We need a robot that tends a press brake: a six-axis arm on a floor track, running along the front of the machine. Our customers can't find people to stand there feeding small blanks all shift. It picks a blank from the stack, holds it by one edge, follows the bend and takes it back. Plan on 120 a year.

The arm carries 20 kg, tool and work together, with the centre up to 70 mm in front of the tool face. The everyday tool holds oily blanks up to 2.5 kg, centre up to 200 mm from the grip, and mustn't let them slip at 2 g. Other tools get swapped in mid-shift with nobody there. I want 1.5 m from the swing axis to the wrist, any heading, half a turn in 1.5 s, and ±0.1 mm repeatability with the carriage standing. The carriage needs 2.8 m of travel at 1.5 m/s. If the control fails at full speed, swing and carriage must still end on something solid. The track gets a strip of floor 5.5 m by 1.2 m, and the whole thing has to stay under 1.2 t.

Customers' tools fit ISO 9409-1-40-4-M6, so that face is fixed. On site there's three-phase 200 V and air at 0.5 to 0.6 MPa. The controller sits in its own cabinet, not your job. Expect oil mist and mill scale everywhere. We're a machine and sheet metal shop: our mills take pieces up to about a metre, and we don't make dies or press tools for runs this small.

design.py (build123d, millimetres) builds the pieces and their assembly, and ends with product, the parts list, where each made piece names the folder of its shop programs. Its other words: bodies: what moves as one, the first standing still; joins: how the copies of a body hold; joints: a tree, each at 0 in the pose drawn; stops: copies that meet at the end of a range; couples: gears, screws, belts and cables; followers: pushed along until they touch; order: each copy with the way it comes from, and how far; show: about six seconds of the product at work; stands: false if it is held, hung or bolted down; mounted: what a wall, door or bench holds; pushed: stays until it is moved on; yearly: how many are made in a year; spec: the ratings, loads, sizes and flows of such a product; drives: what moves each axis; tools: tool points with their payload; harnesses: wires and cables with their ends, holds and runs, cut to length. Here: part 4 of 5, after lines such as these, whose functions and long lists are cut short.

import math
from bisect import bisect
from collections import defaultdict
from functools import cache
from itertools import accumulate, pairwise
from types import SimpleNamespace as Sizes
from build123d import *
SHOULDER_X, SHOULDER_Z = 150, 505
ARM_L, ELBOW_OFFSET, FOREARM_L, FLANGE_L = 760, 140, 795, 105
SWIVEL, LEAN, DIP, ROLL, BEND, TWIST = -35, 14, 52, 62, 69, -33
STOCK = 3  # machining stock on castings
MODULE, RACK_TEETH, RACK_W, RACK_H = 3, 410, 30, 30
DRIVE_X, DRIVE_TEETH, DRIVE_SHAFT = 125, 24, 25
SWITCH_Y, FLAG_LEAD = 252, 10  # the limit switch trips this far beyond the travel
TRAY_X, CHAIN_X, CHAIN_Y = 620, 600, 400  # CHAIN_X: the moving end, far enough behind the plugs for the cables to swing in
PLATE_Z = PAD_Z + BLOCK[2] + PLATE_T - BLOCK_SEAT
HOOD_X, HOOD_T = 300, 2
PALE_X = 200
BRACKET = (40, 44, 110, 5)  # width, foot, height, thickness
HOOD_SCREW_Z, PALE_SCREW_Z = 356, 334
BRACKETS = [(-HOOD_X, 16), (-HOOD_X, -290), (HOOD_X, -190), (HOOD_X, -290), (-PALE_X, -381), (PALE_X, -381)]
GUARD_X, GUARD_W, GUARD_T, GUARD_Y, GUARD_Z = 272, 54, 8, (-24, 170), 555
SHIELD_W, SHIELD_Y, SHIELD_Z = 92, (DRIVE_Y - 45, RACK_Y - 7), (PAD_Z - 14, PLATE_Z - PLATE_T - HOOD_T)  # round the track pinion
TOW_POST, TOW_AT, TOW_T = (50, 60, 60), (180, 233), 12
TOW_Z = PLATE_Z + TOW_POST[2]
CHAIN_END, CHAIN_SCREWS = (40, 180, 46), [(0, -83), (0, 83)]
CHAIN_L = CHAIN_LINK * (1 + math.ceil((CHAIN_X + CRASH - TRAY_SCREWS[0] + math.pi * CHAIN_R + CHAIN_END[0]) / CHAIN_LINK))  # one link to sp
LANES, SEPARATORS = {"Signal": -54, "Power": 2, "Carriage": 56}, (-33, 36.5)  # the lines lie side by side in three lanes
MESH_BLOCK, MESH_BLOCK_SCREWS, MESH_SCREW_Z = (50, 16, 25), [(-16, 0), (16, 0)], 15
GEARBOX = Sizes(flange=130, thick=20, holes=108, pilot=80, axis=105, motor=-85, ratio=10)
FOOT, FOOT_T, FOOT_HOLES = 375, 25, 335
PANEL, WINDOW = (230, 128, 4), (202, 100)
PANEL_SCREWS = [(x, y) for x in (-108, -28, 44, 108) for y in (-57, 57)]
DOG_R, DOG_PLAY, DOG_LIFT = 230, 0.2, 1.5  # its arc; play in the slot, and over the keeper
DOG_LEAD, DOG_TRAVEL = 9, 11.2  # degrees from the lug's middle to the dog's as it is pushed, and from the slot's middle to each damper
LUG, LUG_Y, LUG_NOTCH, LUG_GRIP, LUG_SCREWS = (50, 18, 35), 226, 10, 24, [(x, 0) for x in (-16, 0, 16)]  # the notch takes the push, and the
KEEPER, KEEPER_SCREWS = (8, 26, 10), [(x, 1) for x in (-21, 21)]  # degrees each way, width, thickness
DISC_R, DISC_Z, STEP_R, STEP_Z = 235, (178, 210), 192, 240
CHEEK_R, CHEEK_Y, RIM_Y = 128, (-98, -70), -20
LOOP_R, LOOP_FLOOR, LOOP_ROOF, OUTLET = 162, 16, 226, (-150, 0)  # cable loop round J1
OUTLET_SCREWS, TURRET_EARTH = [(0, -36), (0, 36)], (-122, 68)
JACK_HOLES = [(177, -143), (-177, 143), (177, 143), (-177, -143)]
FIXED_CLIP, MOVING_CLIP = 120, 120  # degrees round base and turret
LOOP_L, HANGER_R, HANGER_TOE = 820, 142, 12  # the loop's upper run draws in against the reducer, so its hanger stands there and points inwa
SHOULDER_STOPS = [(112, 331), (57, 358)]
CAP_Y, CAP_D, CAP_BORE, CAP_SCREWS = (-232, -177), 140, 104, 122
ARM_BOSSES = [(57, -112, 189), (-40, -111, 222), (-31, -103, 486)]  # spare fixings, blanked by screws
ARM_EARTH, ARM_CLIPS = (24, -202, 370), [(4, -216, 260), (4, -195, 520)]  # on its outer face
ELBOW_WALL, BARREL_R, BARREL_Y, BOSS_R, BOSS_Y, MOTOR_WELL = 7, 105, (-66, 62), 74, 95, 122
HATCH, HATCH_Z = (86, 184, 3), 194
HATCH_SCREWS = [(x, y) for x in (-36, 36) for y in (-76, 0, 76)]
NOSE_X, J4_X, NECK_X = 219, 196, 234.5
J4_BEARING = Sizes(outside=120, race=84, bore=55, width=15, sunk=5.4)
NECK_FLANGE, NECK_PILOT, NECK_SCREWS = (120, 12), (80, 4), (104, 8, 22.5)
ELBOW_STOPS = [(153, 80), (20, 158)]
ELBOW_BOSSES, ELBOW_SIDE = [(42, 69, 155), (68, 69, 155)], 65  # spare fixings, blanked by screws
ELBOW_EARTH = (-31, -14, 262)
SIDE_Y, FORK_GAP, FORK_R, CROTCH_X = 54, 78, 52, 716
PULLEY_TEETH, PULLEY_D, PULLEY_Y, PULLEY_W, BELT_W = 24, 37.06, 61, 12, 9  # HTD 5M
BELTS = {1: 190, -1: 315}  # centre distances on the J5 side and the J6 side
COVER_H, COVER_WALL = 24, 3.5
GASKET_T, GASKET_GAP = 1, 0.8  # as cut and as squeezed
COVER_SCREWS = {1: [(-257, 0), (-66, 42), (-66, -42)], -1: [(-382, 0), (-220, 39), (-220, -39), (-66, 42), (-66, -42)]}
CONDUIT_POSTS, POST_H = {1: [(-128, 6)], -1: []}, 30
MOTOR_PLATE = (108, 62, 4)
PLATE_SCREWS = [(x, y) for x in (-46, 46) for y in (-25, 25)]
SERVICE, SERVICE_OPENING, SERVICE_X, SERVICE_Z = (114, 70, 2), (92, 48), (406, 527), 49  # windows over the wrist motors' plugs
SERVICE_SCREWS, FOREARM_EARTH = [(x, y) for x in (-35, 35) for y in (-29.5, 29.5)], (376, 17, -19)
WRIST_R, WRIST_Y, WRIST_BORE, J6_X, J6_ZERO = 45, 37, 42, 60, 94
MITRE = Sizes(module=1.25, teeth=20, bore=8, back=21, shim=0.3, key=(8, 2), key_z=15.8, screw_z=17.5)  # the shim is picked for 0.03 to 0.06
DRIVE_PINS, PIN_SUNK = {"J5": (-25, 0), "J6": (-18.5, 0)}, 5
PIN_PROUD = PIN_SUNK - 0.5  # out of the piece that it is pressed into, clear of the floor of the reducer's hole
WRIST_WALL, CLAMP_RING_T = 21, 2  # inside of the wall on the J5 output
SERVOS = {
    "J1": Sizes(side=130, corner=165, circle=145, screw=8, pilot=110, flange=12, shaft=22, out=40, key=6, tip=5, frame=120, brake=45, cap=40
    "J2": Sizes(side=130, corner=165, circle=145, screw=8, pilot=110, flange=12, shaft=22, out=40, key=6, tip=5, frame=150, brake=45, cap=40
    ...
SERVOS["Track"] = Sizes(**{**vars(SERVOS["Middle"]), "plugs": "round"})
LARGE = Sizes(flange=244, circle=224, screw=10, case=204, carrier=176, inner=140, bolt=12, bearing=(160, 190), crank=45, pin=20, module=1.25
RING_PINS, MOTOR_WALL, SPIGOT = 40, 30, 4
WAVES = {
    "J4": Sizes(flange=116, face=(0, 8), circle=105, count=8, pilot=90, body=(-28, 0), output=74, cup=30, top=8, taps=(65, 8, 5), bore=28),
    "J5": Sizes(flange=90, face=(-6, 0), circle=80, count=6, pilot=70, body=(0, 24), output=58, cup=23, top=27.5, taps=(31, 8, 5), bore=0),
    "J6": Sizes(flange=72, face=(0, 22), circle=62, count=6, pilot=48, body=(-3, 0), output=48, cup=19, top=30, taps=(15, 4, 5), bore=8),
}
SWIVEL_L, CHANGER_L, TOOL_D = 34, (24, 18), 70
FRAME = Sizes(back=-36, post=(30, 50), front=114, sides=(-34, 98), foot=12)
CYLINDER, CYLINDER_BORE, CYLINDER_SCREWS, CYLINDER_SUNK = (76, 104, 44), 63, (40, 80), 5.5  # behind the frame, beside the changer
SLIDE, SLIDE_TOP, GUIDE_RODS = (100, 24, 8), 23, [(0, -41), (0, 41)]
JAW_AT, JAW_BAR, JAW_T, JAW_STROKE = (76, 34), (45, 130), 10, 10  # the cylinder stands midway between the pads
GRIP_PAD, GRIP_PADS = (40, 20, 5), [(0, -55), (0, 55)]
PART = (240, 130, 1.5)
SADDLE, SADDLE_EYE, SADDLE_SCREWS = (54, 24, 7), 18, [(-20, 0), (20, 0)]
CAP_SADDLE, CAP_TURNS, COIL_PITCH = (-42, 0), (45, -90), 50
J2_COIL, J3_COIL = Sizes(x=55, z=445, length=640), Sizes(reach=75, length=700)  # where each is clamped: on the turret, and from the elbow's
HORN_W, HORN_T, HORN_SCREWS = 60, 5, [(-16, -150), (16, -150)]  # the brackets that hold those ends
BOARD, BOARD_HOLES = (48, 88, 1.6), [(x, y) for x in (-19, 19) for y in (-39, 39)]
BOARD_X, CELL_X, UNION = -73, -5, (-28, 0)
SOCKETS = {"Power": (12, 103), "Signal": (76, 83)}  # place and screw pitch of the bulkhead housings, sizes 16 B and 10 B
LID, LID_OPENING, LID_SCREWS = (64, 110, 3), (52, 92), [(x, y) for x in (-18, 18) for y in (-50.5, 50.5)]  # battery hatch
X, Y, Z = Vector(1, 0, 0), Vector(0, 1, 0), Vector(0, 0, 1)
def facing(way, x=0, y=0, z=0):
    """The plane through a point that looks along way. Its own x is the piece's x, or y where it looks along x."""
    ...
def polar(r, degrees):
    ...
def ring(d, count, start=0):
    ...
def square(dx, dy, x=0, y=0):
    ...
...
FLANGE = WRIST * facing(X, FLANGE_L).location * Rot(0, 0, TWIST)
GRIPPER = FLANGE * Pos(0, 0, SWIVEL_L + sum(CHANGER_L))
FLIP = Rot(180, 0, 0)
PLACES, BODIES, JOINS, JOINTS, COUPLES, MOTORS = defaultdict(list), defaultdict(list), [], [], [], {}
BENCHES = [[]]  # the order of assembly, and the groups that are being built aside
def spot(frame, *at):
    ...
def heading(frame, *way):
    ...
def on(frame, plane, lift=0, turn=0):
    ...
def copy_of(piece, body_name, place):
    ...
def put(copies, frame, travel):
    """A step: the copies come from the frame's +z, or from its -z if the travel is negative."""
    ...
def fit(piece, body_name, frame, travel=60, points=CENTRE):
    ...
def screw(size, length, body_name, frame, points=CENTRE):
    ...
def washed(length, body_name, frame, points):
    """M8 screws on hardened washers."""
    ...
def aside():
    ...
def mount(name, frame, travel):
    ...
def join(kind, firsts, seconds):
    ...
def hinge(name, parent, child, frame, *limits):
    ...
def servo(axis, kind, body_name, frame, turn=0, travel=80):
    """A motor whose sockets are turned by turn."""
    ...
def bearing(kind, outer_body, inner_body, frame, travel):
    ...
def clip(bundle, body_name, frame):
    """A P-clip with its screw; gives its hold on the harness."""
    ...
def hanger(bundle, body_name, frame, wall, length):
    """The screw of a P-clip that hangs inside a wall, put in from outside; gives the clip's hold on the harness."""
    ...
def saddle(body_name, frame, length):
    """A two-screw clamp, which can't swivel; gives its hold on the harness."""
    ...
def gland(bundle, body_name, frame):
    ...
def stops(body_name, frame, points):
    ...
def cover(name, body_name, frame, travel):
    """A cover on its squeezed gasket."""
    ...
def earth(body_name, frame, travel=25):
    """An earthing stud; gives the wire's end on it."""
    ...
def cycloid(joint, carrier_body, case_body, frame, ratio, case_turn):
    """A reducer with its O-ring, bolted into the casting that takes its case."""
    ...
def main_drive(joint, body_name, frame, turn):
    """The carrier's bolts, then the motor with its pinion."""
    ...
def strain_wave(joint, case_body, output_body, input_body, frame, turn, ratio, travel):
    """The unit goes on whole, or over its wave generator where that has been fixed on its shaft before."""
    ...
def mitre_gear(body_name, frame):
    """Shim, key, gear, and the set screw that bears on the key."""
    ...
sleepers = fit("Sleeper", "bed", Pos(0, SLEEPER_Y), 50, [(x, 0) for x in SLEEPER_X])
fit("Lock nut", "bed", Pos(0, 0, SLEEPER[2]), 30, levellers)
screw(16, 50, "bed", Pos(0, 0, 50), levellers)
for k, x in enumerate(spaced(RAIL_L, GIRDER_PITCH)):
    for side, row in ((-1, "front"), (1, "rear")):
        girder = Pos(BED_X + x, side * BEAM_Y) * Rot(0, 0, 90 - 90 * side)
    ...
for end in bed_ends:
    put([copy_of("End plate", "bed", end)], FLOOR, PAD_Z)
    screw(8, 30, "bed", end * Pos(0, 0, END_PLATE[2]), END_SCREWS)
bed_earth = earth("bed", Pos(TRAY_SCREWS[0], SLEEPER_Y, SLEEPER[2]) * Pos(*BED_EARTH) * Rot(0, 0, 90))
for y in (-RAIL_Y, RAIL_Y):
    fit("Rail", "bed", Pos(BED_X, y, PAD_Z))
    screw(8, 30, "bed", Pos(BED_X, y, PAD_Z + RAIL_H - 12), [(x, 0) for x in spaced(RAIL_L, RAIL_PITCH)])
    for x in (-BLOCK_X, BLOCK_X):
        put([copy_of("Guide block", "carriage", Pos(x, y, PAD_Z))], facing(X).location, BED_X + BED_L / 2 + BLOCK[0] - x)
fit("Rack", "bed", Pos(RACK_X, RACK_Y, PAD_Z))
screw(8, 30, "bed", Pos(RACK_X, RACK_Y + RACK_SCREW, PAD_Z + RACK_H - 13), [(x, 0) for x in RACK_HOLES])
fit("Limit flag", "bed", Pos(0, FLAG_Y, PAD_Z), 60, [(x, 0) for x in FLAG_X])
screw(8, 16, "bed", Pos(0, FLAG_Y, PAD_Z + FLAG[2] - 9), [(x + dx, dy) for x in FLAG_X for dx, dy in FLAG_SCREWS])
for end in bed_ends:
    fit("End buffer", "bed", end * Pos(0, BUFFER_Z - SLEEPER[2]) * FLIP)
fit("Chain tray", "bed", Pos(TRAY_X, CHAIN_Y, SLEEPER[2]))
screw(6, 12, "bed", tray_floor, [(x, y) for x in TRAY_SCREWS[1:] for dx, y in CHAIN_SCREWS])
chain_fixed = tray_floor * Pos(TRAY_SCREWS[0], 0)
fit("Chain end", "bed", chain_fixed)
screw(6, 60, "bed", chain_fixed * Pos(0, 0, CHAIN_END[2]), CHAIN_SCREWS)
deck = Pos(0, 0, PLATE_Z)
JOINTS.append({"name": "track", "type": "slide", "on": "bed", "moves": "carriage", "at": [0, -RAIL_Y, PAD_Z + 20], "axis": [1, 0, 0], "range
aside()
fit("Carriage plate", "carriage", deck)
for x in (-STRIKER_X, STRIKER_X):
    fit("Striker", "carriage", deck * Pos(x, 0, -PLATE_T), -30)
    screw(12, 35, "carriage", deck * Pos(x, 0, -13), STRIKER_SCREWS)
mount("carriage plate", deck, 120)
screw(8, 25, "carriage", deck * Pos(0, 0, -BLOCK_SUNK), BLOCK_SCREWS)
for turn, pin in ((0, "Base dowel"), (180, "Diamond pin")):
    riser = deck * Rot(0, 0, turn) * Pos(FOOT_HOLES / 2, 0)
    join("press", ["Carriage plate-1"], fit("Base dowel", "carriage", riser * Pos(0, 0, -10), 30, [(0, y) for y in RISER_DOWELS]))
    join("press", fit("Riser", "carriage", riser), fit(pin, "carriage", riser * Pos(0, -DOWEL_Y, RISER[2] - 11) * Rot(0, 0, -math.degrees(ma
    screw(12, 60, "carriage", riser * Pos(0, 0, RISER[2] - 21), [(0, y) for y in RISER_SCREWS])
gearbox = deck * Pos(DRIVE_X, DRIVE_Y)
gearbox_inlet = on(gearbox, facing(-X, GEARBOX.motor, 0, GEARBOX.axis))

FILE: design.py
aside()
put([copy_of("Gearbox case", "carriage", gearbox), copy_of("Gearbox shaft", "track pinion", gearbox * Rot(0, 0, 90)), copy_of("Gearbox input", "track rotor", gearbox_inlet)], gearbox, 50)
fit("Track pinion", "track pinion", gearbox * Pos(0, 0, PINION_Z[0]) * Rot(0, 0, 90), -40)
fit("End washer", "track pinion", gearbox * Pos(0, 0, PINION_Z[0]) * FLIP)
screw(8, 25, "track pinion", gearbox * Pos(0, 0, PINION_Z[0] - 4) * FLIP)
servo("track", "Track", "carriage", gearbox_inlet, 45)
screw(6, 20, "carriage", gearbox_inlet * Pos(0, 0, SERVOS["Middle"].flange), ring(SERVOS["Middle"].circle, 4))
mount("track drive", gearbox, 110)
washed(35, "carriage", gearbox * Pos(0, 0, GEARBOX.thick), square(GEARBOX.holes, GEARBOX.holes))
mesh_block = deck * Pos(DRIVE_X, MESH_BLOCK_Y)
fit("Mesh block", "carriage", mesh_block, 30)
screw(6, 35, "carriage", mesh_block * Pos(0, 0, MESH_BLOCK[2]), MESH_BLOCK_SCREWS)
fit("Mesh nut", "carriage", on(mesh_block, facing(-Y, 0, -MESH_BLOCK[1] / 2, MESH_SCREW_Z)), 20)

screw(8, 35, "carriage", on(gearbox, facing(-Y, 0, -GEARBOX.flange / 2 - 35, MESH_SCREW_Z)))
hinge("track pinion", "carriage", "track pinion", gearbox)
COUPLES += [{"follows": "track pinion", "drive": "track", "ratio": 360 / (math.pi * MODULE * DRIVE_TEETH), "between": ["Track pinion-1", "Rack-1"]},
            {"follows": "track rotor", "drive": "track pinion", "ratio": GEARBOX.ratio, "between": ["Gearbox input-1", "Gearbox shaft-1"], "unit": True}]
aside()
shield = fit("Pinion shield", "carriage", Pos(DRIVE_X, 0))
for x, way in ((-SHIELD_W / 2, -30), (SHIELD_W / 2 - HOOD_T, 30)):
    join("weld", shield, fit("Pinion shield side", "carriage", facing(X, DRIVE_X + x).location, way))
mount("pinion shield", facing(-Y).location, 180)
screw(6, 12, "carriage", Pos(0, 0, SHIELD_Z[1]) * FLIP, [(x, -y) for x, y in SHIELD_SCREWS])
fit("Limit switch", "carriage", deck * Pos(0, SWITCH_Y), 90)
fit("Towing post", "carriage", deck)
fit("Towing arm", "carriage", Pos(0, 0, TOW_Z))
screw(8, 90, "carriage", Pos(0, 0, TOW_Z + TOW_T), TOW_SCREWS)
chain_moving = Pos(CHAIN_X, CHAIN_Y, TOW_Z - CHAIN_END[2])
put([copy_of("Chain end", "carriage", chain_moving)], facing(X).location, 80)
screw(6, 60, "carriage", chain_moving * FLIP, CHAIN_SCREWS)
BENCHES[-1].append({"put": [copy_of("Energy chain", "bed", Pos(0, CHAIN_Y))], "in_place": "threaded"})  # rolled into the tray and pinned to its end brackets
deck_earths = [earth("carriage", deck * Pos(*point) * Rot(0, 0, 90)) for point in EARTH_STUDS]
deck_clips = [clip("Carriage", "carriage", deck * Pos(*point)) for point in PLATE_CLIPS]
for place in BRACKET_PLACES:
    fit("Hood bracket", "carriage", place, 20)
    screw(6, 16, "carriage", place * Pos(0, 0, BRACKET[3]), BRACKET_SCREWS)

# Base and J1
fit("Base", "carriage", BASE, 200)
screw(16, 50, "carriage", BASE * Pos(0, 0, FOOT_T), square(FOOT_HOLES, FOOT_HOLES))
base_earth = earth("carriage", BASE * Pos(*JACK_HOLES[0], FOOT_T + STOCK))
loop_start = clip("Loop", "carriage", BASE * Rot(0, 0, FIXED_CLIP) * Pos(CLIP_R, 0, LOOP_FLOOR))
drain = on(BASE, DRAIN_MOUTH)
join("glue", ["Base-1"], fit("Drain pipe", "carriage", drain, 120))  # retaining compound
fit("Vent plug", "carriage", drain, 20)
dog = on(BASE, DOG_SLOT, 0.05)
keeper = dog * Pos(0, 0, KEEPER_Z - KEEPER[2])
dampers = [fit("Crash damper", "carriage", on(BASE, seat), 25)[0] for seat in DAMPER_SEATS]
fit("Stop dog", "stop dog", dog, 70)
hinge("stop dog", "carriage", "stop dog", dog * Pos(0, DOG_R, KEEPER_Z / 2), -DOG_TRAVEL, DOG_TRAVEL)
fit("Dog keeper", "stop dog", keeper, -30)
screw(8, 25, "stop dog", keeper * FLIP, [(x, -y) for x, y in KEEPER_SCREWS])
j1 = on(TURRET, J1_FACE)
hinge("J1", "carriage", "turret", j1 * Pos(0, 0, -18), -180 - SWIVEL, 180 - SWIVEL)
cycloid("J1", "turret", "carriage", j1, -RING_PINS, -SWIVEL)
loop_roof = TURRET * Rot(0, 0, MOVING_CLIP) * Pos(HANGER_SCREW_R, 0, LOOP_ROOF) * Rot(0, 0, 180 - HANGER_TOE) * FLIP
aside()
fit("Turret", "turret", TURRET)
fit("Stop lug", "turret", TURRET * Pos(LUG_SEAT.origin), -30)
screw(8, 35, "turret", on(TURRET, LUG_SEAT, LUG_GRIP), LUG_SCREWS)
fit("Loop hanger", "turret", loop_roof)
mount("turret", TURRET, 80)
loop_end = hanger("Loop", "turret", loop_roof, STEP_Z - LOOP_ROOF, 25)
outlet = TURRET * Pos(*OUTLET, STEP_Z)
turret_outlet = gland("Turret", "turret", outlet)
screw(6, 16, "turret", outlet * Pos(0, 0, 4), OUTLET_SCREWS)
turret_earth = earth("turret", TURRET * Pos(*TURRET_EARTH, STEP_Z) * Rot(0, 0, 200))
main_drive("J1", "turret", j1, 180)
for piece, point in zip(("Grease nipple", "Vent plug"), grease_ways(LARGE)):
    fit(piece, "turret", on(TURRET, J1_GREASE), 20, [point])
fit("Grease nipple", "turret", on(TURRET, J2_GREASE), 20, [J2_INLET])
turret_clip = clip("Arm", "turret", TURRET * Pos(*TURRET_CLIP[:2], STEP_Z) * Rot(0, 0, TURRET_CLIP[2]))
turret_horn = TURRET * Pos(J2_COIL.x, 0)
aside()
fit("Turret horn", "turret", turret_horn)
turret_saddle = saddle("turret", on(turret_horn, TURRET_SADDLE), 12)
mount("turret horn", turret_horn, 40)
screw(6, 16, "turret", turret_horn * Pos(0, 0, STEP_Z + HORN_T), HORN_SCREWS)
screw(16, 80, "turret", stops("turret", on(TURRET, facing(-Y, y=CHEEK_Y[0])), SHOULDER_STOPS), SHOULDER_STOPS)

# Lower arm, J2 and J3
j2, j3 = on(TURRET, J2_FACE), on(ELBOW, J3_FACE)
# The whole of J2's range is free on the press's side, left of the chain tray. Over hood, guard, chain and rails the controller's interference zones end it sooner.
hinge("J2", "turret", "lower arm", j2 * Pos(0, 0, -18), -110 - LEAN, 155 - LEAN)
# J3 runs from -75 to +160 against the lower arm; with J2 that covers its -165 to +255 against the horizon.
hinge("J3", "lower arm", "elbow", j3 * Pos(0, 0, -18) * FLIP, -75 + DIP - LEAN, 160 + DIP - LEAN)
aside()
fit("Lower arm", "lower arm", ARM)
arm_earth = earth("lower arm", on(ARM, facing(-Y, *ARM_EARTH), turn=-110))
arm_clips = [clip("Arm", "lower arm", on(ARM, facing(-Y, *at), turn=180)) for at in ARM_CLIPS]
for at in ARM_BOSSES:
    screw(6, 10, "lower arm", on(ARM, facing(Y, *at)))
cycloid("J2", "turret", "lower arm", j2, RING_PINS, LEAN)
cycloid("J3", "elbow", "lower arm", j3, RING_PINS, LEAN - DIP)
for port in GREASE_PORTS:
    fit("Vent plug", "lower arm", on(ARM, port), 20)
mount("lower arm", j2, -60)
main_drive("J2", "turret", j2, 180)
put([copy_of("Elbow housing", "elbow", ELBOW)], j3, 60)
main_drive("J3", "elbow", j3, 180)
fit("Grease nipple", "elbow", on(ELBOW, J3_GREASE), 20)
elbow_inlet, elbow_outlet = gland("Arm", "elbow", on(ELBOW, INLET_FACE)), gland("User", "elbow", on(ELBOW, OUTLET_FACE))
post_tops, elbow_horn = stops("elbow", on(ELBOW, ELBOW_STOP_FACE), ELBOW_STOPS), on(ELBOW, POST_TOPS)
aside()
fit("Elbow horn", "elbow", elbow_horn * Pos(ELBOW_SADDLE.origin.X, 0))
elbow_saddle = saddle("elbow", on(elbow_horn, ELBOW_SADDLE), 12)
mount("elbow horn", elbow_horn, 40)
screw(16, 100, "elbow", post_tops * Pos(0, 0, HORN_T), ELBOW_STOPS)
hub_saddles = []
for plane, turn in zip(CAP_FACES, CAP_TURNS):
    hub_cap = on(ARM, plane, turn=turn)
    fit("Hub cap", "lower arm", hub_cap)
    screw(5, 20, "lower arm", hub_cap * Pos(0, 0, CAP_T), ring(CAP_SCREWS, 4, 45))
    hub_saddles.append(saddle("lower arm", hub_cap * Pos(*CAP_SADDLE, CAP_T), 16))
elbow_earth = earth("elbow", on(ELBOW, facing(-X, *ELBOW_EARTH), turn=90))
for at in ELBOW_BOSSES:
    screw(8, 10, "elbow", on(ELBOW, facing(Y, *at)))

# J4
still, rolled = on(NOSE, facing(X)), on(FOREARM, facing(X))
j4, j4_wave = still * Pos(0, 0, J4_X), WAVES["J4"]
j4_motor = j4 * Pos(0, 0, j4_wave.body[0]) * FLIP
hinge("J4", "elbow", "forearm", j4 * Pos(0, 0, 15), -200 - ROLL, 200 - ROLL)
aside()
servo("J4", "J4", "elbow", j4_motor)
fit("J4 wave generator", "J4 rotor", j4, 30)
for plane, key in zip(J4_HUB_SCREWS, (0.4 * SERVOS["J4"].key, 0)):  # one on the key and one on the shaft: 800 N against 160 N of thrust
    fit("Set screw", "J4 rotor", on(j4, plane, (j4_wave.bore - J4_HUB) / 2 + key + 5.99), 15)
strain_wave("J4", "elbow", "forearm", "J4 rotor", j4, ROLL, 50, 50)
screw(4, 16, "elbow", j4_motor * Pos(0, 0, SERVOS["J4"].flange), ring(SERVOS["J4"].circle, 4, 45))
mount("J4 drive", still, 200)
put([copy_of("J4 bearing outer", "elbow", still * Pos(0, 0, J4_OUT)), copy_of("J4 bearing inner", "forearm", rolled * Pos(0, 0, J4_OUT))], still, 40)
screw(5, 30, "elbow", still * Pos(0, 0, NOSE_X - J4_BEARING.sunk), ring(j4_wave.circle, j4_wave.count, 22.5))
aside()
hub = fit("J4 shaft", "forearm", rolled)
join("press", hub, fit("Cable sleeve", "forearm", rolled, -30) + fit("Sleeve pin", "forearm", on(rolled, facing(X, SLEEVE[1] / 2 + 0.5, 0, SLEEVE_PIN_X)), 40))
join("press", hub, fit("Flange dowel", "forearm", rolled * Pos(0, 0, NECK_X - 6.5), 20, NECK_DOWEL))
mount("J4 shaft", rolled, 190)
screw(5, 30, "forearm", rolled * Pos(0, 0, HUB_SEAT), ring(*j4_wave.taps[:2]))
for piece, port in zip(("Grease nipple", "Vent plug"), NOSE_PORTS):
    fit(piece, "elbow", on(ELBOW, port), 20)

# Forearm, J5 and J6
put([copy_of("Forearm", "forearm", FOREARM)], rolled, 70)
for x, y in ring(*NECK_SCREWS):  # each comes in beside the neck
    BENCHES[-1].append({"put": [copy_of("Screw M6x25", "forearm", rolled * Pos(x, y, NECK_X + NECK_FLANGE[1]))],
                        "path": [[round(length * v, 3) for v in heading(rolled, *way)] for length, way in ((30, (0, 0, 1)), (60, (x, y, 0)))]})
forearm_earth = earth("forearm", FOREARM * Pos(*FOREARM_EARTH), 90)
driven, idle = on(FOREARM, SIDES[1]), on(FOREARM, SIDES[-1])
across, along = on(WRIST, facing(-Y)), on(WRIST, facing(X))
hinge("J5", "forearm", "wrist", across, -140 - BEND, 140 - BEND)
aside()  # the pin is pressed into the bare housing, which lies on its idle face
join("press", fit("Wrist housing", "wrist", WRIST), fit("Drive pin", "wrist", across * Pos(*DRIVE_PINS["J5"], WAVES["J5"].top - SIDE_Y - PIN_PROUD), -20))
mount("wrist housing", rolled, 130)
for piece, port in zip(("Grease nipple", "Vent plug"), WRIST_PORTS):
    fit(piece, "wrist", on(WRIST, port), 20)
strain_wave("J5", "forearm", "wrist", "J5 input", driven * FLIP, BEND, 80, -50)
hinge("J5 input", "forearm", "J5 input", driven * Pos(0, 0, 4))
screw(4, 16, "forearm", driven * Pos(0, 0, 6), ring(WAVES["J5"].circle, WAVES["J5"].count))
fit("Clamp ring", "wrist", across * Pos(0, 0, -WRIST_WALL), 100)
fit("Screw M5x16", "wrist", across * Pos(0, 0, CLAMP_RING_T - WRIST_WALL), 110, ring(*WAVES["J5"].taps[:2]))
aside()
j6_shaft = fit("J6 shaft", "J6 input", along)
for z, travel in zip(J6_BEARINGS, (-40, 40)):
    outer, inner = bearing("6201", "wrist", "J6 input", along * Pos(0, 0, z), travel)
    JOINS += [[inner, j6_shaft[0], "press"], [outer, "Wrist housing-1", "press"]]
mitre_gear("J6 input", along)
mount("J6 shaft", along, 70)
hinge("J6 input", "wrist", "J6 input", along * Pos(0, 0, 42))
crossed = across * Rot(0, 0, 180 / MITRE.teeth)
aside()
trunnion = fit("Trunnion", "wrist", across)
join("press", trunnion, fit("Trunnion seal", "wrist", across * Pos(0, 0, TRUNNION[0] + 14), 40))
idle_outer, idle_inner = bearing("6812", "forearm", "wrist", idle * Pos(0, 0, -10), -45)
aside()  # the first bearing goes onto the bare shaft, and takes it into the trunnion by its outer ring; the second is pushed on both rings at once
cross_shaft = fit("Cross shaft", "cross shaft", crossed)
first_bearing = bearing("6201", "wrist", "cross shaft", across * Pos(0, 0, TRUNNION[1] - 10), -60)
mount("cross shaft", crossed, 60)
for outer, inner in (first_bearing, bearing("6201", "wrist", "cross shaft", across * Pos(0, 0, TRUNNION[0]), -30)):
    JOINS += [[inner, cross_shaft[0], "press"], [outer, trunnion[0], "press"]]
mitre_gear("cross shaft", crossed)
fit("Parallel key", "cross shaft", on(crossed, Plane((3.1, 0, PULLEY_Y + PULLEY_W / 2), x_dir=Z, z_dir=X)), 15)
mount("trunnion", across, 70)
JOINS += [[trunnion[0], idle_inner, "press"], ["Forearm-1", idle_outer, "press"]]
screw(4, 30, "wrist", across * Pos(0, 0, TRUNNION[1]), ring(51, 4, 45))
fit("Bearing retainer", "forearm", idle)
screw(3, 8, "forearm", idle * Pos(0, 0, 2), ring(85, 4, 45))
hinge("cross shaft", "wrist", "cross shaft", across * Pos(0, 0, 38))
hinge("J6", "wrist", "tool", along * Pos(0, 0, J6_X + 17), -360 - TWIST, 360 - TWIST)
j6 = along * Pos(0, 0, J6_X)
fit("J6 retainer", "wrist", along * Pos(0, 0, J6_BEARINGS[1] + 10), 30)
fit("J6 wave generator", "J6 input", j6, 30)
fit("J6 washer", "J6 input", along * Pos(0, 0, J6_HUB_END), 20)
screw(3, 8, "J6 input", along * Pos(0, 0, J6_HUB_END + J6_WASHER[2]))
j6_unit = strain_wave("J6", "wrist", "tool", "J6 input", j6, TWIST + 45, -50, 40)
screw(4, 25, "wrist", j6 * Pos(0, 0, 17), ring(WAVES["J6"].circle, WAVES["J6"].count, 30))
COUPLES.append({"follows": "cross shaft", "drive": "J6 input", "ratio": -1, "between": ["Mitre gear-2", "Mitre gear-1"]})
for axis, side, shaft_body, shaft_turn in (("J5", 1, "J5 input", 0), ("J6", -1, "cross shaft", BEND + 180 / MITRE.teeth)):
    cheek = on(FOREARM, SIDES[side])
    seat = cheek * Pos(-BELTS[side], 0)
    aside()
    fit("Motor plate", "forearm", seat)
    servo(axis, "Wrist", "forearm", seat * FLIP, 180, 40)
    screw(4, 10, "forearm", seat * FLIP * Pos(0, 0, SERVOS["Wrist"].flange), ring(SERVOS["Wrist"].circle, 4, 45))
    mount(f"{axis} motor", cheek, 110)
    screw(4, 12, "forearm", seat * Pos(0, 0, MOTOR_PLATE[2]), PLATE_SCREWS)
    pulleys = []
    for body_name, place in ((f"{axis} rotor", seat * Pos(0, 0, PULLEY_W) * FLIP), (shaft_body, cheek * Rot(0, 0, shaft_turn))):
        place = Pos(Vector(heading(cheek)) * (PULLEY_Y - SIDE_Y)) * place
        pulleys += put([copy_of("Pulley", body_name, place)], cheek, 25)
        fit("Set screw", body_name, on(place, facing(Y, 0, SERVOS["Wrist"].shaft / 2 + 5.99, PULLEY_W / 2)), 20)
    belt = copy_of(f"{axis} belt", "forearm", cheek * Pos(0, 0, PULLEY_Y - SIDE_Y + 1.5))
    BENCHES[-1].append({"put": [belt], "in_place": "wound"})  # an endless belt, laid on while the motor plate is slack
    COUPLES.append({"follows": f"{axis} rotor", "drive": shaft_body, "between": pulleys, "belt": belt})

# The clamps of the wrist harness, through the elbow's hatch and the forearm's rear window
put([copy_of("User hanger", "elbow", on(ELBOW, ELBOW_CLAMP))], still, -90)
twist_start = hanger("User", "elbow", on(ELBOW, ELBOW_CLAMP), ELBOW_SIDE - CLAMP_SUNK - CLAMP_EYE[1], 60)
twist_end = clip("User", "forearm", on(FOREARM, FOREARM_CLAMP))

# Valves, flange and tool
valves = on(ELBOW, VALVE_FACE)
for piece, points in (("Valve island", VALVE_SCREWS), ("Regulator", REGULATOR_SCREWS)):
    fit(piece, "elbow", valves)
    screw(6, 16, "elbow", valves * Pos(0, 0, 6), points)
elbow_clip, forearm_clip = clip("Tool", "elbow", valves * Pos(*ELBOW_CLIP) * Rot(0, 0, -90)), clip("Conduit", "forearm", driven * Pos(*SIDE_CLIP) * Rot(0, 0, 90))
flange = FLANGE * Rot(0, 0, 45)
aside()
tool_flange = fit("Tool flange", "tool", flange)
join("press", tool_flange, fit("Drive pin", "tool", j6 * Rot(0, 0, TWIST + 45) * Pos(*DRIVE_PINS["J6"], WAVES["J6"].top - PIN_PROUD), -20))
join("press", tool_flange, fit("Clocking pin", "tool", flange * Pos(*FLANGE_PIN, -FLANGE_PIN_SUNK)))
mount("tool flange", flange, 60)
screw(5, 12, "tool", flange * Pos(0, 0, -11), ring(*WAVES["J6"].taps[:2]))
torque_pins = fit("Torque pin", "wrist", j6 * Pos(0, 0, 16), 20, TORQUE_PINS)
join("press", j6_unit[:1] + fit("Swivel collar", "wrist", j6 * Pos(0, 0, WAVES["J6"].face[1]), 40), torque_pins)
swivel = along * Pos(0, 0, FLANGE_L)
put([copy_of("Swivel rotor", "tool", flange), copy_of("Swivel stator", "wrist", swivel)], flange, 40)
screw(6, 25, "tool", flange * Pos(0, 0, 15), ring(40, 4, 45))
changer = FLANGE * Pos(0, 0, SWIVEL_L)
put([copy_of("Changer master", "tool", changer), copy_of("Changer plate", "tool", changer * Pos(0, 0, CHANGER_L[0]))], changer, 40)
screw(6, 25, "tool", changer * Pos(0, 0, 15), ring(40, 4, 45))
join("press", ["Changer plate-1"], fit("Drive pin", "tool", GRIPPER * Pos(0, 0, -6), 20, FRAME_DOWELS))
cylinder = GRIPPER * Pos(*JAW_AT)
JOINTS.append({"name": "jaw", "type": "slide", "on": "tool", "moves": "jaw", "at": spot(cylinder, 0, 0, -10), "axis": heading(cylinder), "range": [-JAW_STROKE, 0]})  # with no sheet the pads close fully
aside()
fit("Gripper frame", "tool", GRIPPER)
put([copy_of("Cylinder body", "tool", cylinder), copy_of("Cylinder slide", "jaw", cylinder)], cylinder, -40)
screw(5, 50, "tool", cylinder * Pos(0, 0, CYLINDER_SUNK - CYLINDER[2]) * FLIP, square(*CYLINDER_SCREWS))
mount("gripper", GRIPPER, 70)
screw(6, 16, "tool", GRIPPER * Pos(0, 0, FRAME.foot - 7), FRAME_SCREWS)
join("glue", fit("Moving jaw", "jaw", GRIPPER * Pos(*JAW_AT, SLIDE_TOP)), fit("Grip pad", "jaw", GRIPPER * Pos(*JAW_AT, SLIDE_TOP + JAW_T), 20, GRIP_PADS))
screw(5, 10, "jaw", GRIPPER * Pos(*JAW_AT, SLIDE_TOP + JAW_T - 6), SLIDE_SCREWS)
aside()
join("glue", fit("Fixed jaw", "tool", GRIPPER * Pos(0, 0, POST_Z)), fit("Grip pad", "tool", GRIPPER * Pos(*JAW_AT, POST_Z - GRIP_PAD[2]), -20, GRIP_PADS))
mount("fixed jaw", GRIPPER, 40)
screw(6, 20, "tool", GRIPPER * Pos(0, 0, POST_Z + JAW_T), POST_SCREWS)

# Connector plate and covers, after the harness
panel = on(BASE, PANEL_FACE, GASKET_GAP)
fit("Panel gasket", "carriage", on(BASE, PANEL_FACE, (GASKET_GAP - GASKET_T) / 2), 38)
aside()
fit("Connector plate", "carriage", panel)
for piece, (x, pitch) in zip(("Power socket", "Bulkhead socket"), SOCKETS.values()):
    fit(piece, "carriage", panel * Pos(x, 0, PANEL[2]), 40)

screw(4, 8, "carriage", panel * Pos(0, 0, PANEL[2] + 4), SOCKET_SCREWS)
fit("Air union", "carriage", panel * Pos(*UNION, PANEL[2]))
mount("connector plate", panel, 38)
screw(5, 12, "carriage", panel * Pos(0, 0, PANEL[2]), PANEL_SCREWS)
battery_lid = panel * Pos(BOARD_X, 0, PANEL[2] + GASKET_GAP)
board = battery_lid * Pos(0, 0, LID[2] - 10) * FLIP
fit("Battery gasket", "carriage", battery_lid * Pos(0, 0, -(GASKET_GAP + GASKET_T) / 2), 20)
aside()
join("press", fit("Battery cover", "carriage", battery_lid), fit("Standoff", "carriage", board * Pos(0, 0, -10), -20, BOARD_HOLES))  # self-clinching
fit("Battery board", "carriage", board)
screw(3, 8, "carriage", board * Pos(0, 0, BOARD[2]), BOARD_HOLES)
mount("battery cover", battery_lid, 38)
screw(4, 8, "carriage", battery_lid * Pos(0, 0, LID[2]), LID_SCREWS)
for axis, side in (("J5", 1), ("J6", -1)):
    cover(axis, "forearm", on(FOREARM, SIDES[side]), 30)
    screw(4, 20, "forearm", on(FOREARM, SIDES[side], GASKET_GAP + 12), COVER_SCREWS[side])
for plane in SERVICE_FACES:
    cover("Forearm", "forearm", on(FOREARM, plane), 30)
    screw(4, 10, "forearm", on(FOREARM, plane, GASKET_GAP + SERVICE[2]), SERVICE_SCREWS)
post = driven * Pos(*CONDUIT_POSTS[1][0], GASKET_GAP + COVER_H)
fit("Conduit post", "forearm", post, 20)
post_clip = clip("Conduit", "forearm", post * Pos(0, 0, POST_H) * Rot(0, 0, -120))
cover("Elbow", "elbow", on(ELBOW, HATCH_FACE), 60)
screw(5, 12, "elbow", on(ELBOW, HATCH_FACE, GASKET_GAP + HATCH[2]), HATCH_SCREWS)
join("press", ["Elbow housing-1"], fit("Motor collar", "elbow", on(ELBOW, facing(Y, y=BOSS_Y - 16)), 110))
for name, half, sides, travel in (("Hood", HOOD_X, ("Left hood side", "Right hood side"), 520), ("Drive cover", PALE_X, ("Drive cover side",) * 2, 220)):
    aside()
    wrapper = fit(name, "carriage", FLOOR)
    for piece, x, way in zip(sides, (-half, half - HOOD_T), (-30, 30)):
        join("weld", wrapper, fit(piece, "carriage", facing(X, x).location, way))
    mount(name.lower(), facing(-Y).location, travel)
    for place, (x, y) in zip(BRACKET_PLACES, BRACKETS):
        if abs(x) == half:
            screw(5, 8, "carriage", on(place, facing(-Y, y=-HOOD_T)), [(0, z - PLATE_Z) for z in ((HOOD_SCREW_Z,) if half == HOOD_X else (HOOD_SCREW_Z, PALE_SCREW_Z))])
put([copy_of("Plug guard", "carriage", Pos(GUARD_X, 0))], facing(X).location, 90)
screw(6, 20, "carriage", deck * Pos(0, 0, GUARD_T), GUARD_SCREWS)
put([copy_of("Sheet part", "tool", GRIPPER * Pos(JAW_AT[0] - JAW_BAR[0] / 2 + PART[0] / 2, JAW_AT[1], PART_Z))], on(GRIPPER, facing(X)), 60)


# ---------------------------------------------------------------- wiring
# The controller stands in a cabinet of its own, with the breakers and fuses. Its stop circuit cuts the amplifiers and drops the brakes.
#   U, V, W, PE   200 V from one amplifier an axis, in a screened cable right to its motor; rated and peak: J1 10.7 and 20 A, J2 16.7 and 35, J3 7 and 17 (40 A contacts),
#                 J4 2.6 and 6.3, J5 and J6 1.5 and 3.5 (10 A contacts), by the power plug; track 7 and 21, by its M17 plug
#   earth         from the cabinet's earth bar to studs on bed, carriage and base, and by the power plug's leading contact to studs on turret, lower arm, elbow and forearm (0.05 ohm)
#   BK+, BK-      24 V, 0.6 A an axis, from the brake board; by the power plug
#   5V, 0V, D+/-  5 V, 0.15 A for each encoder (0.14 V are lost on the way to J5) and its data, from its amplifier; by the signal plug
#   BAT, BAT0     3.6 V, 30 uA an encoder, from the battery board, bridged onto the signal socket; the track's encoder is backed in the cabinet.
#                 Supply, data and battery are the three twisted pairs of one screened cable an encoder.
#   SH, FG        the screens of each motor cable and each encoder cable: a contact of their own in every plug, from the amplifier's earth to the motor's frame and the encoder's case
#   user wires    24 V, 1 A from the I/O board: eight valve coils and four tool inputs, in one screened cable; by the signal plug
#   LS            24 V, 10 mA: the track's limit switch, to the safety board
#   air           0.5 to 0.6 MPa: base union, regulator, valves, swivel, changer, cylinder; the ways inside these units are undrawn
PHASES = {"J1": (2.5, 10.7, 7.5), "J2": (4, 16.7, 9), "J3": (1.5, 7, 6.3), "J4": (0.34, 2.6, 4), "J5": (0.34, 1.5, 4), "J6": (0.34, 1.5, 4)}  # mm2, amps, and across the thin-walled cable
TRACK_AMPS = 7
MOTOR_CORES, BRAKE_CORES = [("U", "red"), ("V", "white"), ("W", "black"), ("PE", "green-yellow"), ("SH", "grey")], [("BK+", "brown"), ("BK-", "blue")]
M23_PINS = {"U": 1, "PE": 2, "W": 3, "V": 4, "BK+": 5, "BK-": 6, "SH": 7}  # M23 power socket, 3 + PE + 4: 2 is the leading earth contact, 5 to 8 are A to D
M17_PINS = {"U": 1, "V": 2, "W": 3, "BK+": 4, "BK-": 5, "SH": 6, "PE": 7}  # M17 power socket, 6 + PE: 7 is the leading earth contact
ENCODER_CORES = [("5V", "red 0.34 mm2", 0.15), ("0V", "black 0.34 mm2", 0.15), ("D+", "blue", 0.02), ("D-", "white", 0.02), ("FG", "grey", 0), ("BAT", "orange", 0.001), ("BAT0", "violet", 0.001)]
USER_NETS = ["+24V", "0V", *(f"OUT{k}" for k in range(1, 9)), *(f"IN{k}" for k in range(1, 5)), "SPARE1", "SPARE2", "user FG"]
SWITCH_CORES = [("+24V", "brown"), ("0V", "blue"), ("IN1", "black")]
HOSE = {"kind": "black PU hose 6x4", "d": 6}


def end(copy, by, frame, **more):
    return {"on": copy, "by": by, "at": spot(frame), "out": heading(frame), "row": heading(frame, 1, 0, 0), **more}


def breakout(frame, at, along):
    return {"at": spot(frame, *at), "along": heading(frame, *along)}


def way(frame, *points):
    return [spot(frame, *point) for point in points]


def covered(cover, *via):
    return {"via": list(via), "cover": cover}


def motor_ends(axis, **power_words):
    m = MOTORS[axis]
    power, encoder = (on(m.case, mouth) for mouth in sockets(m.kind))
    if SERVOS[m.kind].plugs == "round":
        ends = end(m.brake, "M17 7" if axis == "track" else "M23 8", power, keyed="axis tag", **power_words), end(m.encoder, "M12 8", encoder, keyed="axis tag")
    elif SERVOS[m.kind].plugs == "flat":  # plugged through the forearm's windows
        ends = end(m.stator, "Micro-Fit 2x4", power, keyed="axis tag"), end(m.stator, "Nano-Fit 2x4", encoder, keyed="axis tag")
    else:
        ends = [end(m.brake if m.kind == "J4" else m.stator, "lead", mouth, pitch=1.2) for mouth in (power, encoder)]
    return dict(zip((f"{axis} power", f"{axis} encoder"), ends))


def amps(core, axis):
    return 0 if core in ("PE", "SH") else 0.6 if "BK" in core else TRACK_AMPS if axis == "track" else PHASES[axis][1]


def contacts(copy, kind, count):
    """The crimp side of a bulkhead socket."""
    x, pitch = SOCKETS[kind]
    frame = panel * Pos(x, 0, PANEL[2] - 16) * FLIP
    return end(copy, "ferrule", frame, pins={str(k + 1): spot(frame, 4.5 * (k % 6 - 2.5), 4.5 * (k // 6 - count // 12)) for k in range(count)})


def axis_lines(i, axis):
    """A motor's conductors and screens, each with its contact in the base and on the motor."""
    line = lambda net, colour, load, base, plug, pin: Sizes(net=net, colour=colour, amps=load, base=base, motor=(f"{axis} {plug}", pin))
    pins = M23_PINS if SERVOS[MOTORS[axis].kind].plugs == "round" else {}
    return Sizes(
        motor=[line(f"{axis} {core}", colour, amps(core, axis), ("power", FIRST_SCREEN_PIN + i if core == "SH" else 4 * i + k), "power", pins.get(core, k)) for k, (core, colour) in enumerate(MOTOR_CORES, 1)],
        brake=[line(f"{axis} {core}", colour, amps(core, axis), ("power", FIRST_BRAKE_PIN + 2 * i + k), "power", pins.get(core, 6 + k)) for k, (core, colour) in enumerate(BRAKE_CORES)],
        encoder=[line(core if "BAT" in core else f"{axis} {core}", colour, load, ("signal", 7 * i + k), "encoder", k) for k, (core, colour, load) in enumerate(ENCODER_CORES, 1)])


def screened(kind, d, lines, a, b):
    """A cable whose screen's drain wire is listed with its cores."""
    return {"kind": kind, "d": d, "from": getattr(lines[0], a)[0], "to": getattr(lines[0], b)[0],
            "cores": [[line.net, str(getattr(line, a)[1]), str(getattr(line, b)[1]), line.colour, line.amps] for line in lines]}


def conductors(*stretches):
    """The cables and brake wires of stretches (axis, from, to), which end at "base", "box" or "motor"."""
    wires, cables = [], []
    for axis, a, b in stretches:
        lines, (size, _, d) = LINES[axis], PHASES[axis]
        wires += [[line.net, "%s.%d" % getattr(line, a), "%s.%d" % getattr(line, b), f"AWG24 PTFE 600 V {line.colour}", line.amps] for line in lines.brake]
        cables += [screened(f"4x{size} screened robot cable, PTFE 600 V", d, lines.motor, a, b), screened(*ENCODER_CABLE, lines.encoder, a, b)]
    return {"wires": wires, "cables": cables}


def inline(name, side, mate, **more):
    """One half of a plug pair behind the elbow's hatch: the arm harness comes from above (side 1), the leads go on below (side -1)."""
    by, y = JUNCTION[name][1:3]
    return {"by": by, "at": spot(ELBOW, -93, y, 208), "out": heading(ELBOW, 0, 0, side), "row": heading(ELBOW, 1, 0, 0), "body": "elbow", "mates": f"{mate}.{name}", "after": twist_end["by"], **more}


FIRST_BRAKE_PIN, FIRST_SCREEN_PIN, EARTH_PIN, FIRST_USER_PIN = 25, 37, 43, 43  # the earth contact leads
ENCODER_CABLE, USER_CABLE = ("6x0.14 screened robot cable, PTFE, twisted pairs", 4.6), ("16x0.14 screened robot cable, PTFE", 5.6)
user_lines = [Sizes(net=net, base=("signal", FIRST_USER_PIN + k), valves=("valves", k + 1), colour="grey", amps=0 if "FG" in net else 0.2 if k > 1 else 0.8) for k, net in enumerate(USER_NETS)]
BOND, WRIST_BOND = (f"{size} PTFE 600 V green-yellow" for size in ("4 mm2", "AWG16"))
LINES = {axis: axis_lines(i, axis) for i, axis in enumerate(PHASES)}
JUNCTION = {  # harness, housing, place across the box, conductors
    "J3 motor pair": ("J3 power lead", "Mega-Fit 2x3", -35, LINES["J3"].motor), "J3 brake pair": ("J3 power lead", "Micro-Fit 2x1", -23, LINES["J3"].brake),
    "J3 encoder pair": ("J3 encoder lead", "Micro-Fit 2x4", -14, LINES["J3"].encoder),
    "wrist motor pair": ("Wrist", "Mini-Fit 2x8", -3, LINES["J5"].motor + LINES["J5"].brake + LINES["J6"].motor + LINES["J6"].brake),
    "wrist encoder pair": ("Wrist", "Micro-Fit 2x7", 8, LINES["J5"].encoder + LINES["J6"].encoder),
    "J4 motor pair": ("J4 power lead", "Mini-Fit 2x4", 23, LINES["J4"].motor + LINES["J4"].brake), "J4 encoder pair": ("J4 encoder lead", "Micro-Fit 2x5", 35, LINES["J4"].encoder),
}
for name, (*_, lines) in JUNCTION.items():
    for k, line in enumerate(lines):
        line.box = (name, k + 1)

# The loop round J1 rolls between the base's floor and the turret's roof. It is no longer than J1's travel needs, which keeps its hanging upper run short.
LOOP_Z, LOOP_BEND = (LOOP_FLOOR + clip_eye("Loop")[2], LOOP_ROOF - clip_eye("Loop")[2]), 4
loop_radius = (LOOP_Z[1] - LOOP_Z[0]) / 2
j1_loop = [*((*polar(LOOP_R, turn), LOOP_Z[0]) for turn in range(100, LOOP_BEND - 1, -20)),
           *((*polar((LOOP_R + HANGER_R - (LOOP_R - HANGER_R) * up / loop_radius) / 2, LOOP_BEND - math.degrees(out / LOOP_R)), sum(LOOP_Z) / 2 + up) for out, up in (polar(loop_radius, turn) for turn in range(-60, 61, 30))),
           *((*polar(HANGER_R, turn), LOOP_Z[1]) for turn in range(LOOP_BEND, 70, 20))]
J2_TURN = [(-86, -8), (-62, 39), (-23, 75), (26, 94), (78, 92), (123, 65), (146, 18), (138, -33), (100, -70), (49, -79), (0, -60)]
J3_TURN = [(-13, 124), (-56, 99), (-80, 56), (-81, 6), (-61, -39), (-22, -71), (27, -78), (71, -56), (88, -10), (67, 34), (20, 50)]


def coil(frame, horn_y, turn):
    """Points of a coil, from its horn inward to the hub cap; turn: x and z from the joint's axis."""
    return way(frame, *((x, horn_y + SADDLE_EYE + COIL_PITCH * k / (len(turn) - 1), z) for k, (x, z) in enumerate(turn)))


arm_lines = conductors(*((axis, "base", "motor" if axis in ("J1", "J2") else "box") for axis in PHASES))

# It is laid in the open base, drawn through the turret, clamped up the outside of the lower arm and led into the elbow as each goes on.
arm_harness = {
    "name": "Arm",
    "after": loop_start["by"],
    "ends": {
        "power": contacts("Power socket-1", "Power", EARTH_PIN),
        "signal": contacts("Bulkhead socket-1", "Signal", FIRST_USER_PIN + len(USER_NETS) - 1),
        "air": end("Air union-1", "fitting", panel * Pos(*UNION, PANEL[2] - 14) * FLIP),
        "battery": {"board": "Battery board-1", "ref": "J1"},
        "turret earth": turret_earth, "arm earth": arm_earth, "elbow earth": elbow_earth,
        **motor_ends("J1"), **motor_ends("J2"),
        **{name: inline(name, 1, pair[0], fitted_in_place=True) for name, pair in JUNCTION.items()},
        "valves": end("Valve island-1", "D-sub 25", on(valves, ISLAND_PLUG), fitted_in_place=True),
        "regulator": end("Regulator-1", "fitting", on(valves, REGULATOR_IN)),
    },
    "holds": {
        "base": breakout(BASE, (-129, 98, 36), (0.6, 0.8, -0.2)), "loop start": loop_start, "loop end": loop_end, "turret outlet": turret_outlet,
        "turret": breakout(TURRET, (*OUTLET, 268), (0, 0, 1)), "J1": breakout(TURRET, (-186, 4, 345), (-0.15, 0, 1)), "J2": breakout(TURRET, (-62, 102, 480), (1, 0.15, 0.8)),
        "turret rear": turret_clip, "turret horn": turret_saddle, "shoulder": hub_saddles[0], "lower clip": arm_clips[0], "arm": breakout(ARM, (-16, -226, 295), (0, 0.1, 1)), "upper clip": arm_clips[1],
        "upper hub": hub_saddles[1], "elbow horn": elbow_saddle, "inlet": elbow_inlet,
        "elbow": breakout(ELBOW, (10, -4, 80), (-1, -0.2, 0.2)), "box": breakout(ELBOW, (-38, -10, 200), (0, 0.1, 1)), "outlet": elbow_outlet, "user": breakout(ELBOW, (-30, 122, 208), (0.8, 0, 0.6)),
    },
    "runs": [
        ["power", 165, *way(BASE, (-190, 14, 64), (-155, 52, 45)), "base"],
        ["signal", 130, *way(BASE, (-195, 72, 62), (-155, 74, 44)), "base"],
        ["air", 205, *way(BASE, (-195, -24, 62), (-155, 36, 40)), "base"],
        covered("tape", "battery", 235, *way(BASE, (-195, -55, 60), (-150, 20, 38)), "base"),
        covered("spiral", "base", 67, "loop start", LOOP_L, *way(BASE, *j1_loop), "loop end"),
        covered("spiral", "loop end", 200, *way(TURRET, (*polar(152, 140), 198), (*polar(155, 160), 183), (*polar(153, 177), 200)), "turret outlet", 24, "turret"),
        ["turret", 130, *way(TURRET, (-150, 25, 300), (-152, 56, 268)), "turret earth"],
        covered("sleeve", "turret", 89, "J1"),
        covered("sleeve", "J1", 79, *way(TURRET, (-179, 2, 385)), "J1 power"),
        covered("sleeve", "J1", 170, *way(TURRET, (-180, 22, 405), (-145, 6, 438)), "J1 encoder"),
        covered("sleeve", "turret", 270, *way(TURRET, (-140, 35, 345), (-110, 78, 425)), "J2"),
        covered("sleeve", "J2", 74, "J2 power"),
        covered("sleeve", "J2", 135, *way(TURRET, (0, 142, 503)), "J2 encoder"),
        covered("sleeve", "turret", 235, *way(TURRET, (-160, -22, 318), (-160, -72, 312), (-120, -102, 262)), "turret rear", 338, *way(TURRET, (0, -190, 270), (40, -262, 312), (53, -302, 380)), "turret horn"),
        covered("sleeve", "turret horn", J2_COIL.length, *coil(TURRET * Pos(SHOULDER_X, 0, SHOULDER_Z), HORN_Y[0], J2_TURN), "shoulder"),
        covered("sleeve", "shoulder", 308, *way(ARM, (-56, -257, 30), (-42, -240, 150)), "lower clip", 35, "arm", 227, "upper clip", 322, *way(ARM, (-20, -206, 680), (-46, -205, 755), (-34, -205, 790)), "upper hub"),
        ["arm", 80, "arm earth"],
        covered("sleeve", "elbow horn", J3_COIL.length, *coil(ELBOW, HORN_Y[1], J3_TURN), "upper hub"),
        covered("sleeve", "elbow horn", 228, *way(ELBOW, (80, -236, 90), (100, -170, 78)), "inlet"),
        covered("tape", "inlet", 143, *way(ELBOW, (88, -18, 78), (50, 0, 76)), "elbow", 153, *way(ELBOW, (-28, -16, 102), (-40, -20, 145)), "box"),
        *(["box", 122, *way(ELBOW, (-64, (pair[2] - 8) / 2, 250)), name] for name, pair in JUNCTION.items()),
        ["box", 53, "elbow earth"],
        covered("sleeve", "elbow", 250, *way(ELBOW, (-45, -30, 92), (-68, -38, 140), (-66, 5, 180)), "outlet", 80, "user"),
        covered("sleeve", "user", 110, "valves"),
        ["user", 225, *way(ELBOW, (35, 122, 230), (110, 92, 229)), "regulator"],
    ],
    "wires": [
        *arm_lines["wires"],
        *(["arm PE", a, b, BOND] for a, b in pairwise((f"power.{EARTH_PIN}", "turret earth.1", "arm earth.1", "elbow earth.1"))),
        ["arm PE", "elbow earth.1", "wrist motor pair.15", WRIST_BOND],
        *([line.net, f"battery.{k}", "%s.%d" % line.base, f"AWG26 PTFE {line.colour}", line.amps] for k, line in enumerate((line for axis in PHASES for line in LINES[axis].encoder[5:]), 1)),
    ],
    "cables": [*arm_lines["cables"], screened(*USER_CABLE, user_lines, "base", "valves"), {**HOSE, "from": "air", "to": "regulator"}],
}

# Four thin robot cables and five wires, lying loose, take J4's twist over their 465 mm between two clamps on its axis; they are clamped with J4 at zero.
wrist_lines = conductors(("J5", "box", "motor"), ("J6", "box", "motor"))
wrist_harness = {
    "name": "Wrist",
    "after": twist_start["by"],
    "ends": {**{name: inline(name, -1, "Arm", fitted_in_place=True) for name in ("wrist motor pair", "wrist encoder pair")}, **motor_ends("J5"), **motor_ends("J6"), "forearm earth": forearm_earth},
    "holds": {"box": breakout(ELBOW, (-92, 2, 168), (0.1, 0, -1)), "elbow": twist_start, "forearm": twist_end, "motors": breakout(FOREARM, (386, 0, 0), (1, 0, 0))},
    "runs": [
        ["wrist motor pair", 30, "box"], ["wrist encoder pair", 33, "box"],
        ["box", 48, "elbow", 465, *way(NOSE, (40, 0, 0), (240, 0, 0)), "forearm", 14, "motors"],
        ["motors", 49, "J6 power"],
        ["motors", 50, "J6 encoder"],
        ["motors", 60, *way(FOREARM, (402, 4, -6), (406, 16, -14)), "forearm earth"],
        covered("sleeve", "motors", 204, *way(FOREARM, (440, 12, 33), (500, 13, 34)), "J5 power"),
        covered("sleeve", "motors", 204, *way(FOREARM, (440, -8, 33), (500, -10, 34)), "J5 encoder"),
    ],
    "wires": [*wrist_lines["wires"], ["arm PE", "wrist motor pair.15", "forearm earth.1", WRIST_BOND]],
    "cables": wrist_lines["cables"],
}


def motor_lead(axis, kind, length, height, tails, *points):
    """A motor's flying lead to the junction box; its sleeve ends at this height."""
    root, lines = f"{axis} {kind}", conductors((axis, "motor", "box"))
    plugs = [name for name, pair in JUNCTION.items() if pair[0] == f"{root} lead"]
    fork = breakout(ELBOW, (-93, JUNCTION[plugs[0]][2], height), (0, 0, 1))
    return {"name": f"{root} lead", "after": twist_start["by"], "ends": {root: motor_ends(axis)[root], **{name: inline(name, -1, "Arm") for name in plugs}}, "holds": {"fork": fork},
            "runs": [covered("sleeve", root, length, *way(ELBOW, *points), "fork"), *(["fork", tail, name] for tail, name in zip(tails, plugs))],
            "wires": [wire for wire in lines["wires"] if wire[1].startswith(root)], "cables": [cable for cable in lines["cables"] if cable["from"] == root]}


motor_leads = [motor_lead("J3", "power", 171, 139, [55, 63], (-76, 12, 20), (-84, -15, 78)), motor_lead("J3", "encoder", 210, 172, [28], (-80, 38, 22), (-90, 5, 85)),
               motor_lead("J4", "power", 185, 172, [25], (-60, 24, 146)), motor_lead("J4", "encoder", 190, 172, [28], (0, 32, 136), (-60, 35, 143))]

EARTH = "4 mm2 flex green-yellow"


def lane(name, lead_in, ends, holds, runs, **lines):
    """A harness from the cabinet through one lane of the energy chain."""
    y, z = LANES[name], CHAIN_END[2] / 2
    return {"name": f"{name} lane", "after": deck_clips[1]["by"], "ends": {"cabinet": {"by": "open", "at": spot(chain_fixed, y - 230, 230, 0), "out": [0, -1, 0]}, **ends},
            "holds": {**{hold: {"by": f"Chain end-{k}", **breakout(frame, (0, y, z), (1, 0, 0))} for k, hold, frame in ((1, "fixed end", chain_fixed), (2, "moving end", chain_moving))}, **holds},
            "runs": [covered("ties", "cabinet", lead_in, *way(chain_fixed, (0.75 * y - 170, 60 + 0.75 * y, 10)), "fixed end"), {"via": ["fixed end", CHAIN_L, "moving end"], "chain": True}, *runs], **lines}


def hood_plug(copy, kind, by, rating):
    return {"plug": end(copy, by, panel * Pos(SOCKETS[kind][0], 0, PANEL[2] + 18) * Rot(0, 0, 90), amps=rating, after="Plug guard-1")}


def chain_cable(kind, d, lines):
    return {"kind": kind, "d": d, "from": "cabinet", "to": "plug", "cores": [[line.net, str(line.base[1]), str(line.base[1]), line.colour.split()[0], line.amps] for line in lines]}


def lines_of(axes, kind):
    return [line for axis in axes for line in getattr(LINES[axis], kind) if "BAT" not in line.net]


MAIN_AXES, WRIST_AXES = ("J1", "J2", "J3"), ("J4", "J5", "J6")
track_harnesses = [
    lane("Power", 385, hood_plug("Power socket-1", "Power", "heavy-duty 43", 40), {},
         [covered("ties", "moving end", 718, *way(FLOOR, (490, 362, 295), (450, 240, 303), (448, 110, 360), (420, 18, 386)), "plug")],
         wires=[["arm PE", f"cabinet.{EARTH_PIN}", f"plug.{EARTH_PIN}", EARTH]],
         cables=[*(chain_cable(f"4x{size} screened chain cable", d, LINES[axis].motor) for axis, size, d in zip(MAIN_AXES, (2.5, 6, 1.5), (11.5, 15, 10))),
                 chain_cable("12x0.75 chain cable, three screened quads", 13, lines_of(WRIST_AXES, "motor")), chain_cable("12x0.5 chain cable", 11.5, lines_of(PHASES, "brake"))]),
    lane("Signal", 475, hood_plug("Bulkhead socket-1", "Signal", "heavy-duty 75", 4), {},
         [covered("ties", "moving end", 718, *way(FLOOR, (517, 314, 297), (490, 200, 315), (488, 60, 368), (445, -38, 387)), "plug")],
         cables=[*(chain_cable("12x0.5 chain cable, six screened twisted pairs", 14, lines_of(axes, "encoder")) for axes in (MAIN_AXES, WRIST_AXES)), chain_cable("16x0.25 screened chain cable", 9.5, user_lines)]),
    lane("Carriage", 292, {**motor_ends("track", exit=[1, 0, 0]), "earth": deck_earths[0], "air": end("Air union-1", "fitting", panel * Pos(*UNION, PANEL[2] + 16), after="Plug guard-1"),
                      "switch": end("Limit switch-1", "M12 4", deck * Pos(0, SWITCH_Y, 16), exit=[0, 1, 0])},
         {"tow": breakout(FLOOR, (320, 378, 296), (-1, -0.7, 0)), "carriage": breakout(FLOOR, (226, 245, 284), (-0.25, -1, -0.15)), "rear": deck_clips[0], "front": deck_clips[1], "motor": breakout(FLOOR, (70, -230, 298), (-1, 0, 0))},
         [covered("ties", "moving end", 300, *way(FLOOR, (500, 453, 296)), "tow", 175, "carriage", 107, "rear", 285, "front", 230, *way(FLOOR, (208, -208, 288), (150, -231, 297)), "motor"),
          ["carriage", 390, *way(FLOOR, (228, 130, 298), (290, 55, 295), (332, 30, 345), (312, 28, 384)), "air"],
          ["tow", 390, *way(FLOOR, (200, 335, 298), (50, 335, 300)), "switch"],
          ["carriage", 160, "earth"],
          ["motor", 158, "track power"],
          ["motor", 250, *way(FLOOR, (-30, -200, 277), (-105, -200, 273)), "track encoder"]],
         wires=[["PE", "cabinet.31", "earth.1", EARTH]],
         cables=[{"kind": "6x1.5 screened chain cable", "d": 12, "from": "cabinet", "to": "track power", "cores": [[f"track {core}", str(1 + k), str(M17_PINS[core]), colour, amps(core, "track")] for k, (core, colour) in enumerate(MOTOR_CORES + BRAKE_CORES)]},
                 {"kind": "6x0.25 screened chain cable, twisted pairs", "d": 7.5, "from": "cabinet", "to": "track encoder", "cores": [[f"track {core}", str(11 + k), str(1 + k), colour, load] for k, (core, colour, load) in enumerate(ENCODER_CORES)]},
                 {"kind": "3x0.25 chain cable", "d": 5, "from": "cabinet", "to": "switch", "cores": [[f"LS {net}", str(21 + k), "134"[k], colour, 0.01] for k, (net, colour) in enumerate(SWITCH_CORES)]},
                 {**HOSE, "from": "cabinet", "to": "air"}]),
]

# Four air lines (jaw shut and open, changer locked and free) and the switches of jaw and changer lock, outside along the forearm
TOOL_LINES = {"shut": (-9, -4.5), "open": (-9, 4.5), "lock": (9, -4.5), "free": (9, 4.5), "sense": (0, 0)}
switch_cable = {"kind": "3x0.25 robot cable", "d": 4.2, "cores": [[net, pin, pin, colour, 0.02] for pin, (net, colour) in zip("134", SWITCH_CORES)]}
sense_cable = {"kind": "4x0.25 robot cable", "d": 4.6, "cores": [*switch_cable["cores"], ["IN2", "2", "2", "white", 0.02]]}
tool_harness = {
    "name": "Tool",
    "ends": {f"{side} {line}": end(copy, "M8 4" if line == "sense" else "fitting", frame * Pos(*at))
             for side, copy, frame in (("valve", "Valve island-1", on(valves, ISLAND_OUT)), ("swivel", "Swivel stator-1", on(swivel, SWIVEL_PORT))) for line, at in TOOL_LINES.items()},
    "holds": {"elbow": elbow_clip, "forearm": forearm_clip, "post": post_clip, "wrist": breakout(on(swivel, SWIVEL_PORT), (0, 0, 66), (0, 0, 1))},
    "runs": [
        *([f"valve {line}", 66 if line == "sense" else 98, "elbow"] for line in TOOL_LINES),
        covered("spiral", "elbow", 490, *way(ELBOW, (228, -50, 266), (298, -112, 290), (368, -90, 266), (405, -10, 224)), "forearm"),
        covered("conduit 32", "forearm", 206, "post"),
        covered("spiral", "post", 255, *way(FOREARM, (700, 124, 26), (745, 114, -5), (790, 104, -2)), "wrist"),
        *(["wrist", 35 if line == "sense" else 68, f"swivel {line}"] for line in TOOL_LINES),
    ],
    "cables": [{**(sense_cable if line == "sense" else HOSE), "from": f"valve {line}", "to": f"swivel {line}"} for line in TOOL_LINES],
}


def link(name, cable, first, length, points, second):
    return {"name": name, "ends": {"a": first, "b": second}, "runs": [["a", length, *points, "b"]], "cables": [{**cable, "from": "a", "to": "b"}]}


tool_ports, cylinder_ports = on(changer * Pos(0, 0, CHANGER_L[0]), TOOL_PORTS), on(cylinder, CYLINDER_PORTS)
earth_strap = {"name": "Earth strap", "after": base_earth["on"], "ends": {"carriage": deck_earths[1], "base": base_earth},
               "runs": [["carriage", 150, *way(FLOOR, (-240, 135, 290), (-225, 143, 340)), "base"]], "wires": [["PE", "carriage.1", "base.1", EARTH]]}
bed_lead = {"name": "Bed earth", "ends": {"cabinet": {"by": "open", "at": spot(chain_fixed, 0, 230, -10), "out": [0, -1, 0]}, "bed": bed_earth},
            "runs": [["cabinet", 100, "bed"]], "wires": [["PE", "cabinet.1", "bed.1", EARTH]]}
HARNESSES = [arm_harness, wrist_harness, *motor_leads, *track_harnesses, tool_harness, earth_strap, bed_lead,
             link("Valve supply", HOSE, end("Regulator-1", "fitting", on(valves, REGULATOR_OUT)), 36, [], end("Valve island-1", "fitting", on(valves, ISLAND_AIR)))]
for name, x, by, cable in (("Jaw shut", -13, "fitting", {"kind": "black PU hose 4x2.5", "d": 4}), ("Jaw open", 13, "fitting", {"kind": "black PU hose 4x2.5", "d": 4}), ("Jaw switch", 0, "M8 4", switch_cable)):
    HARNESSES.append(link(name, cable, end("Changer plate-1", by, tool_ports * Pos(x, 0)), 170 if x else 150, way(GRIPPER, (x + JAW_AT[0] / 2, 146 if x == 0 else 130, -16)), end("Cylinder body-1", by, cylinder_ports * Pos(x, 0))))


# ---------------------------------------------------------------- bought units
RED, GREY, WHITE = "#d80c18 paint", "dark grey paint", "#eceeee paint"
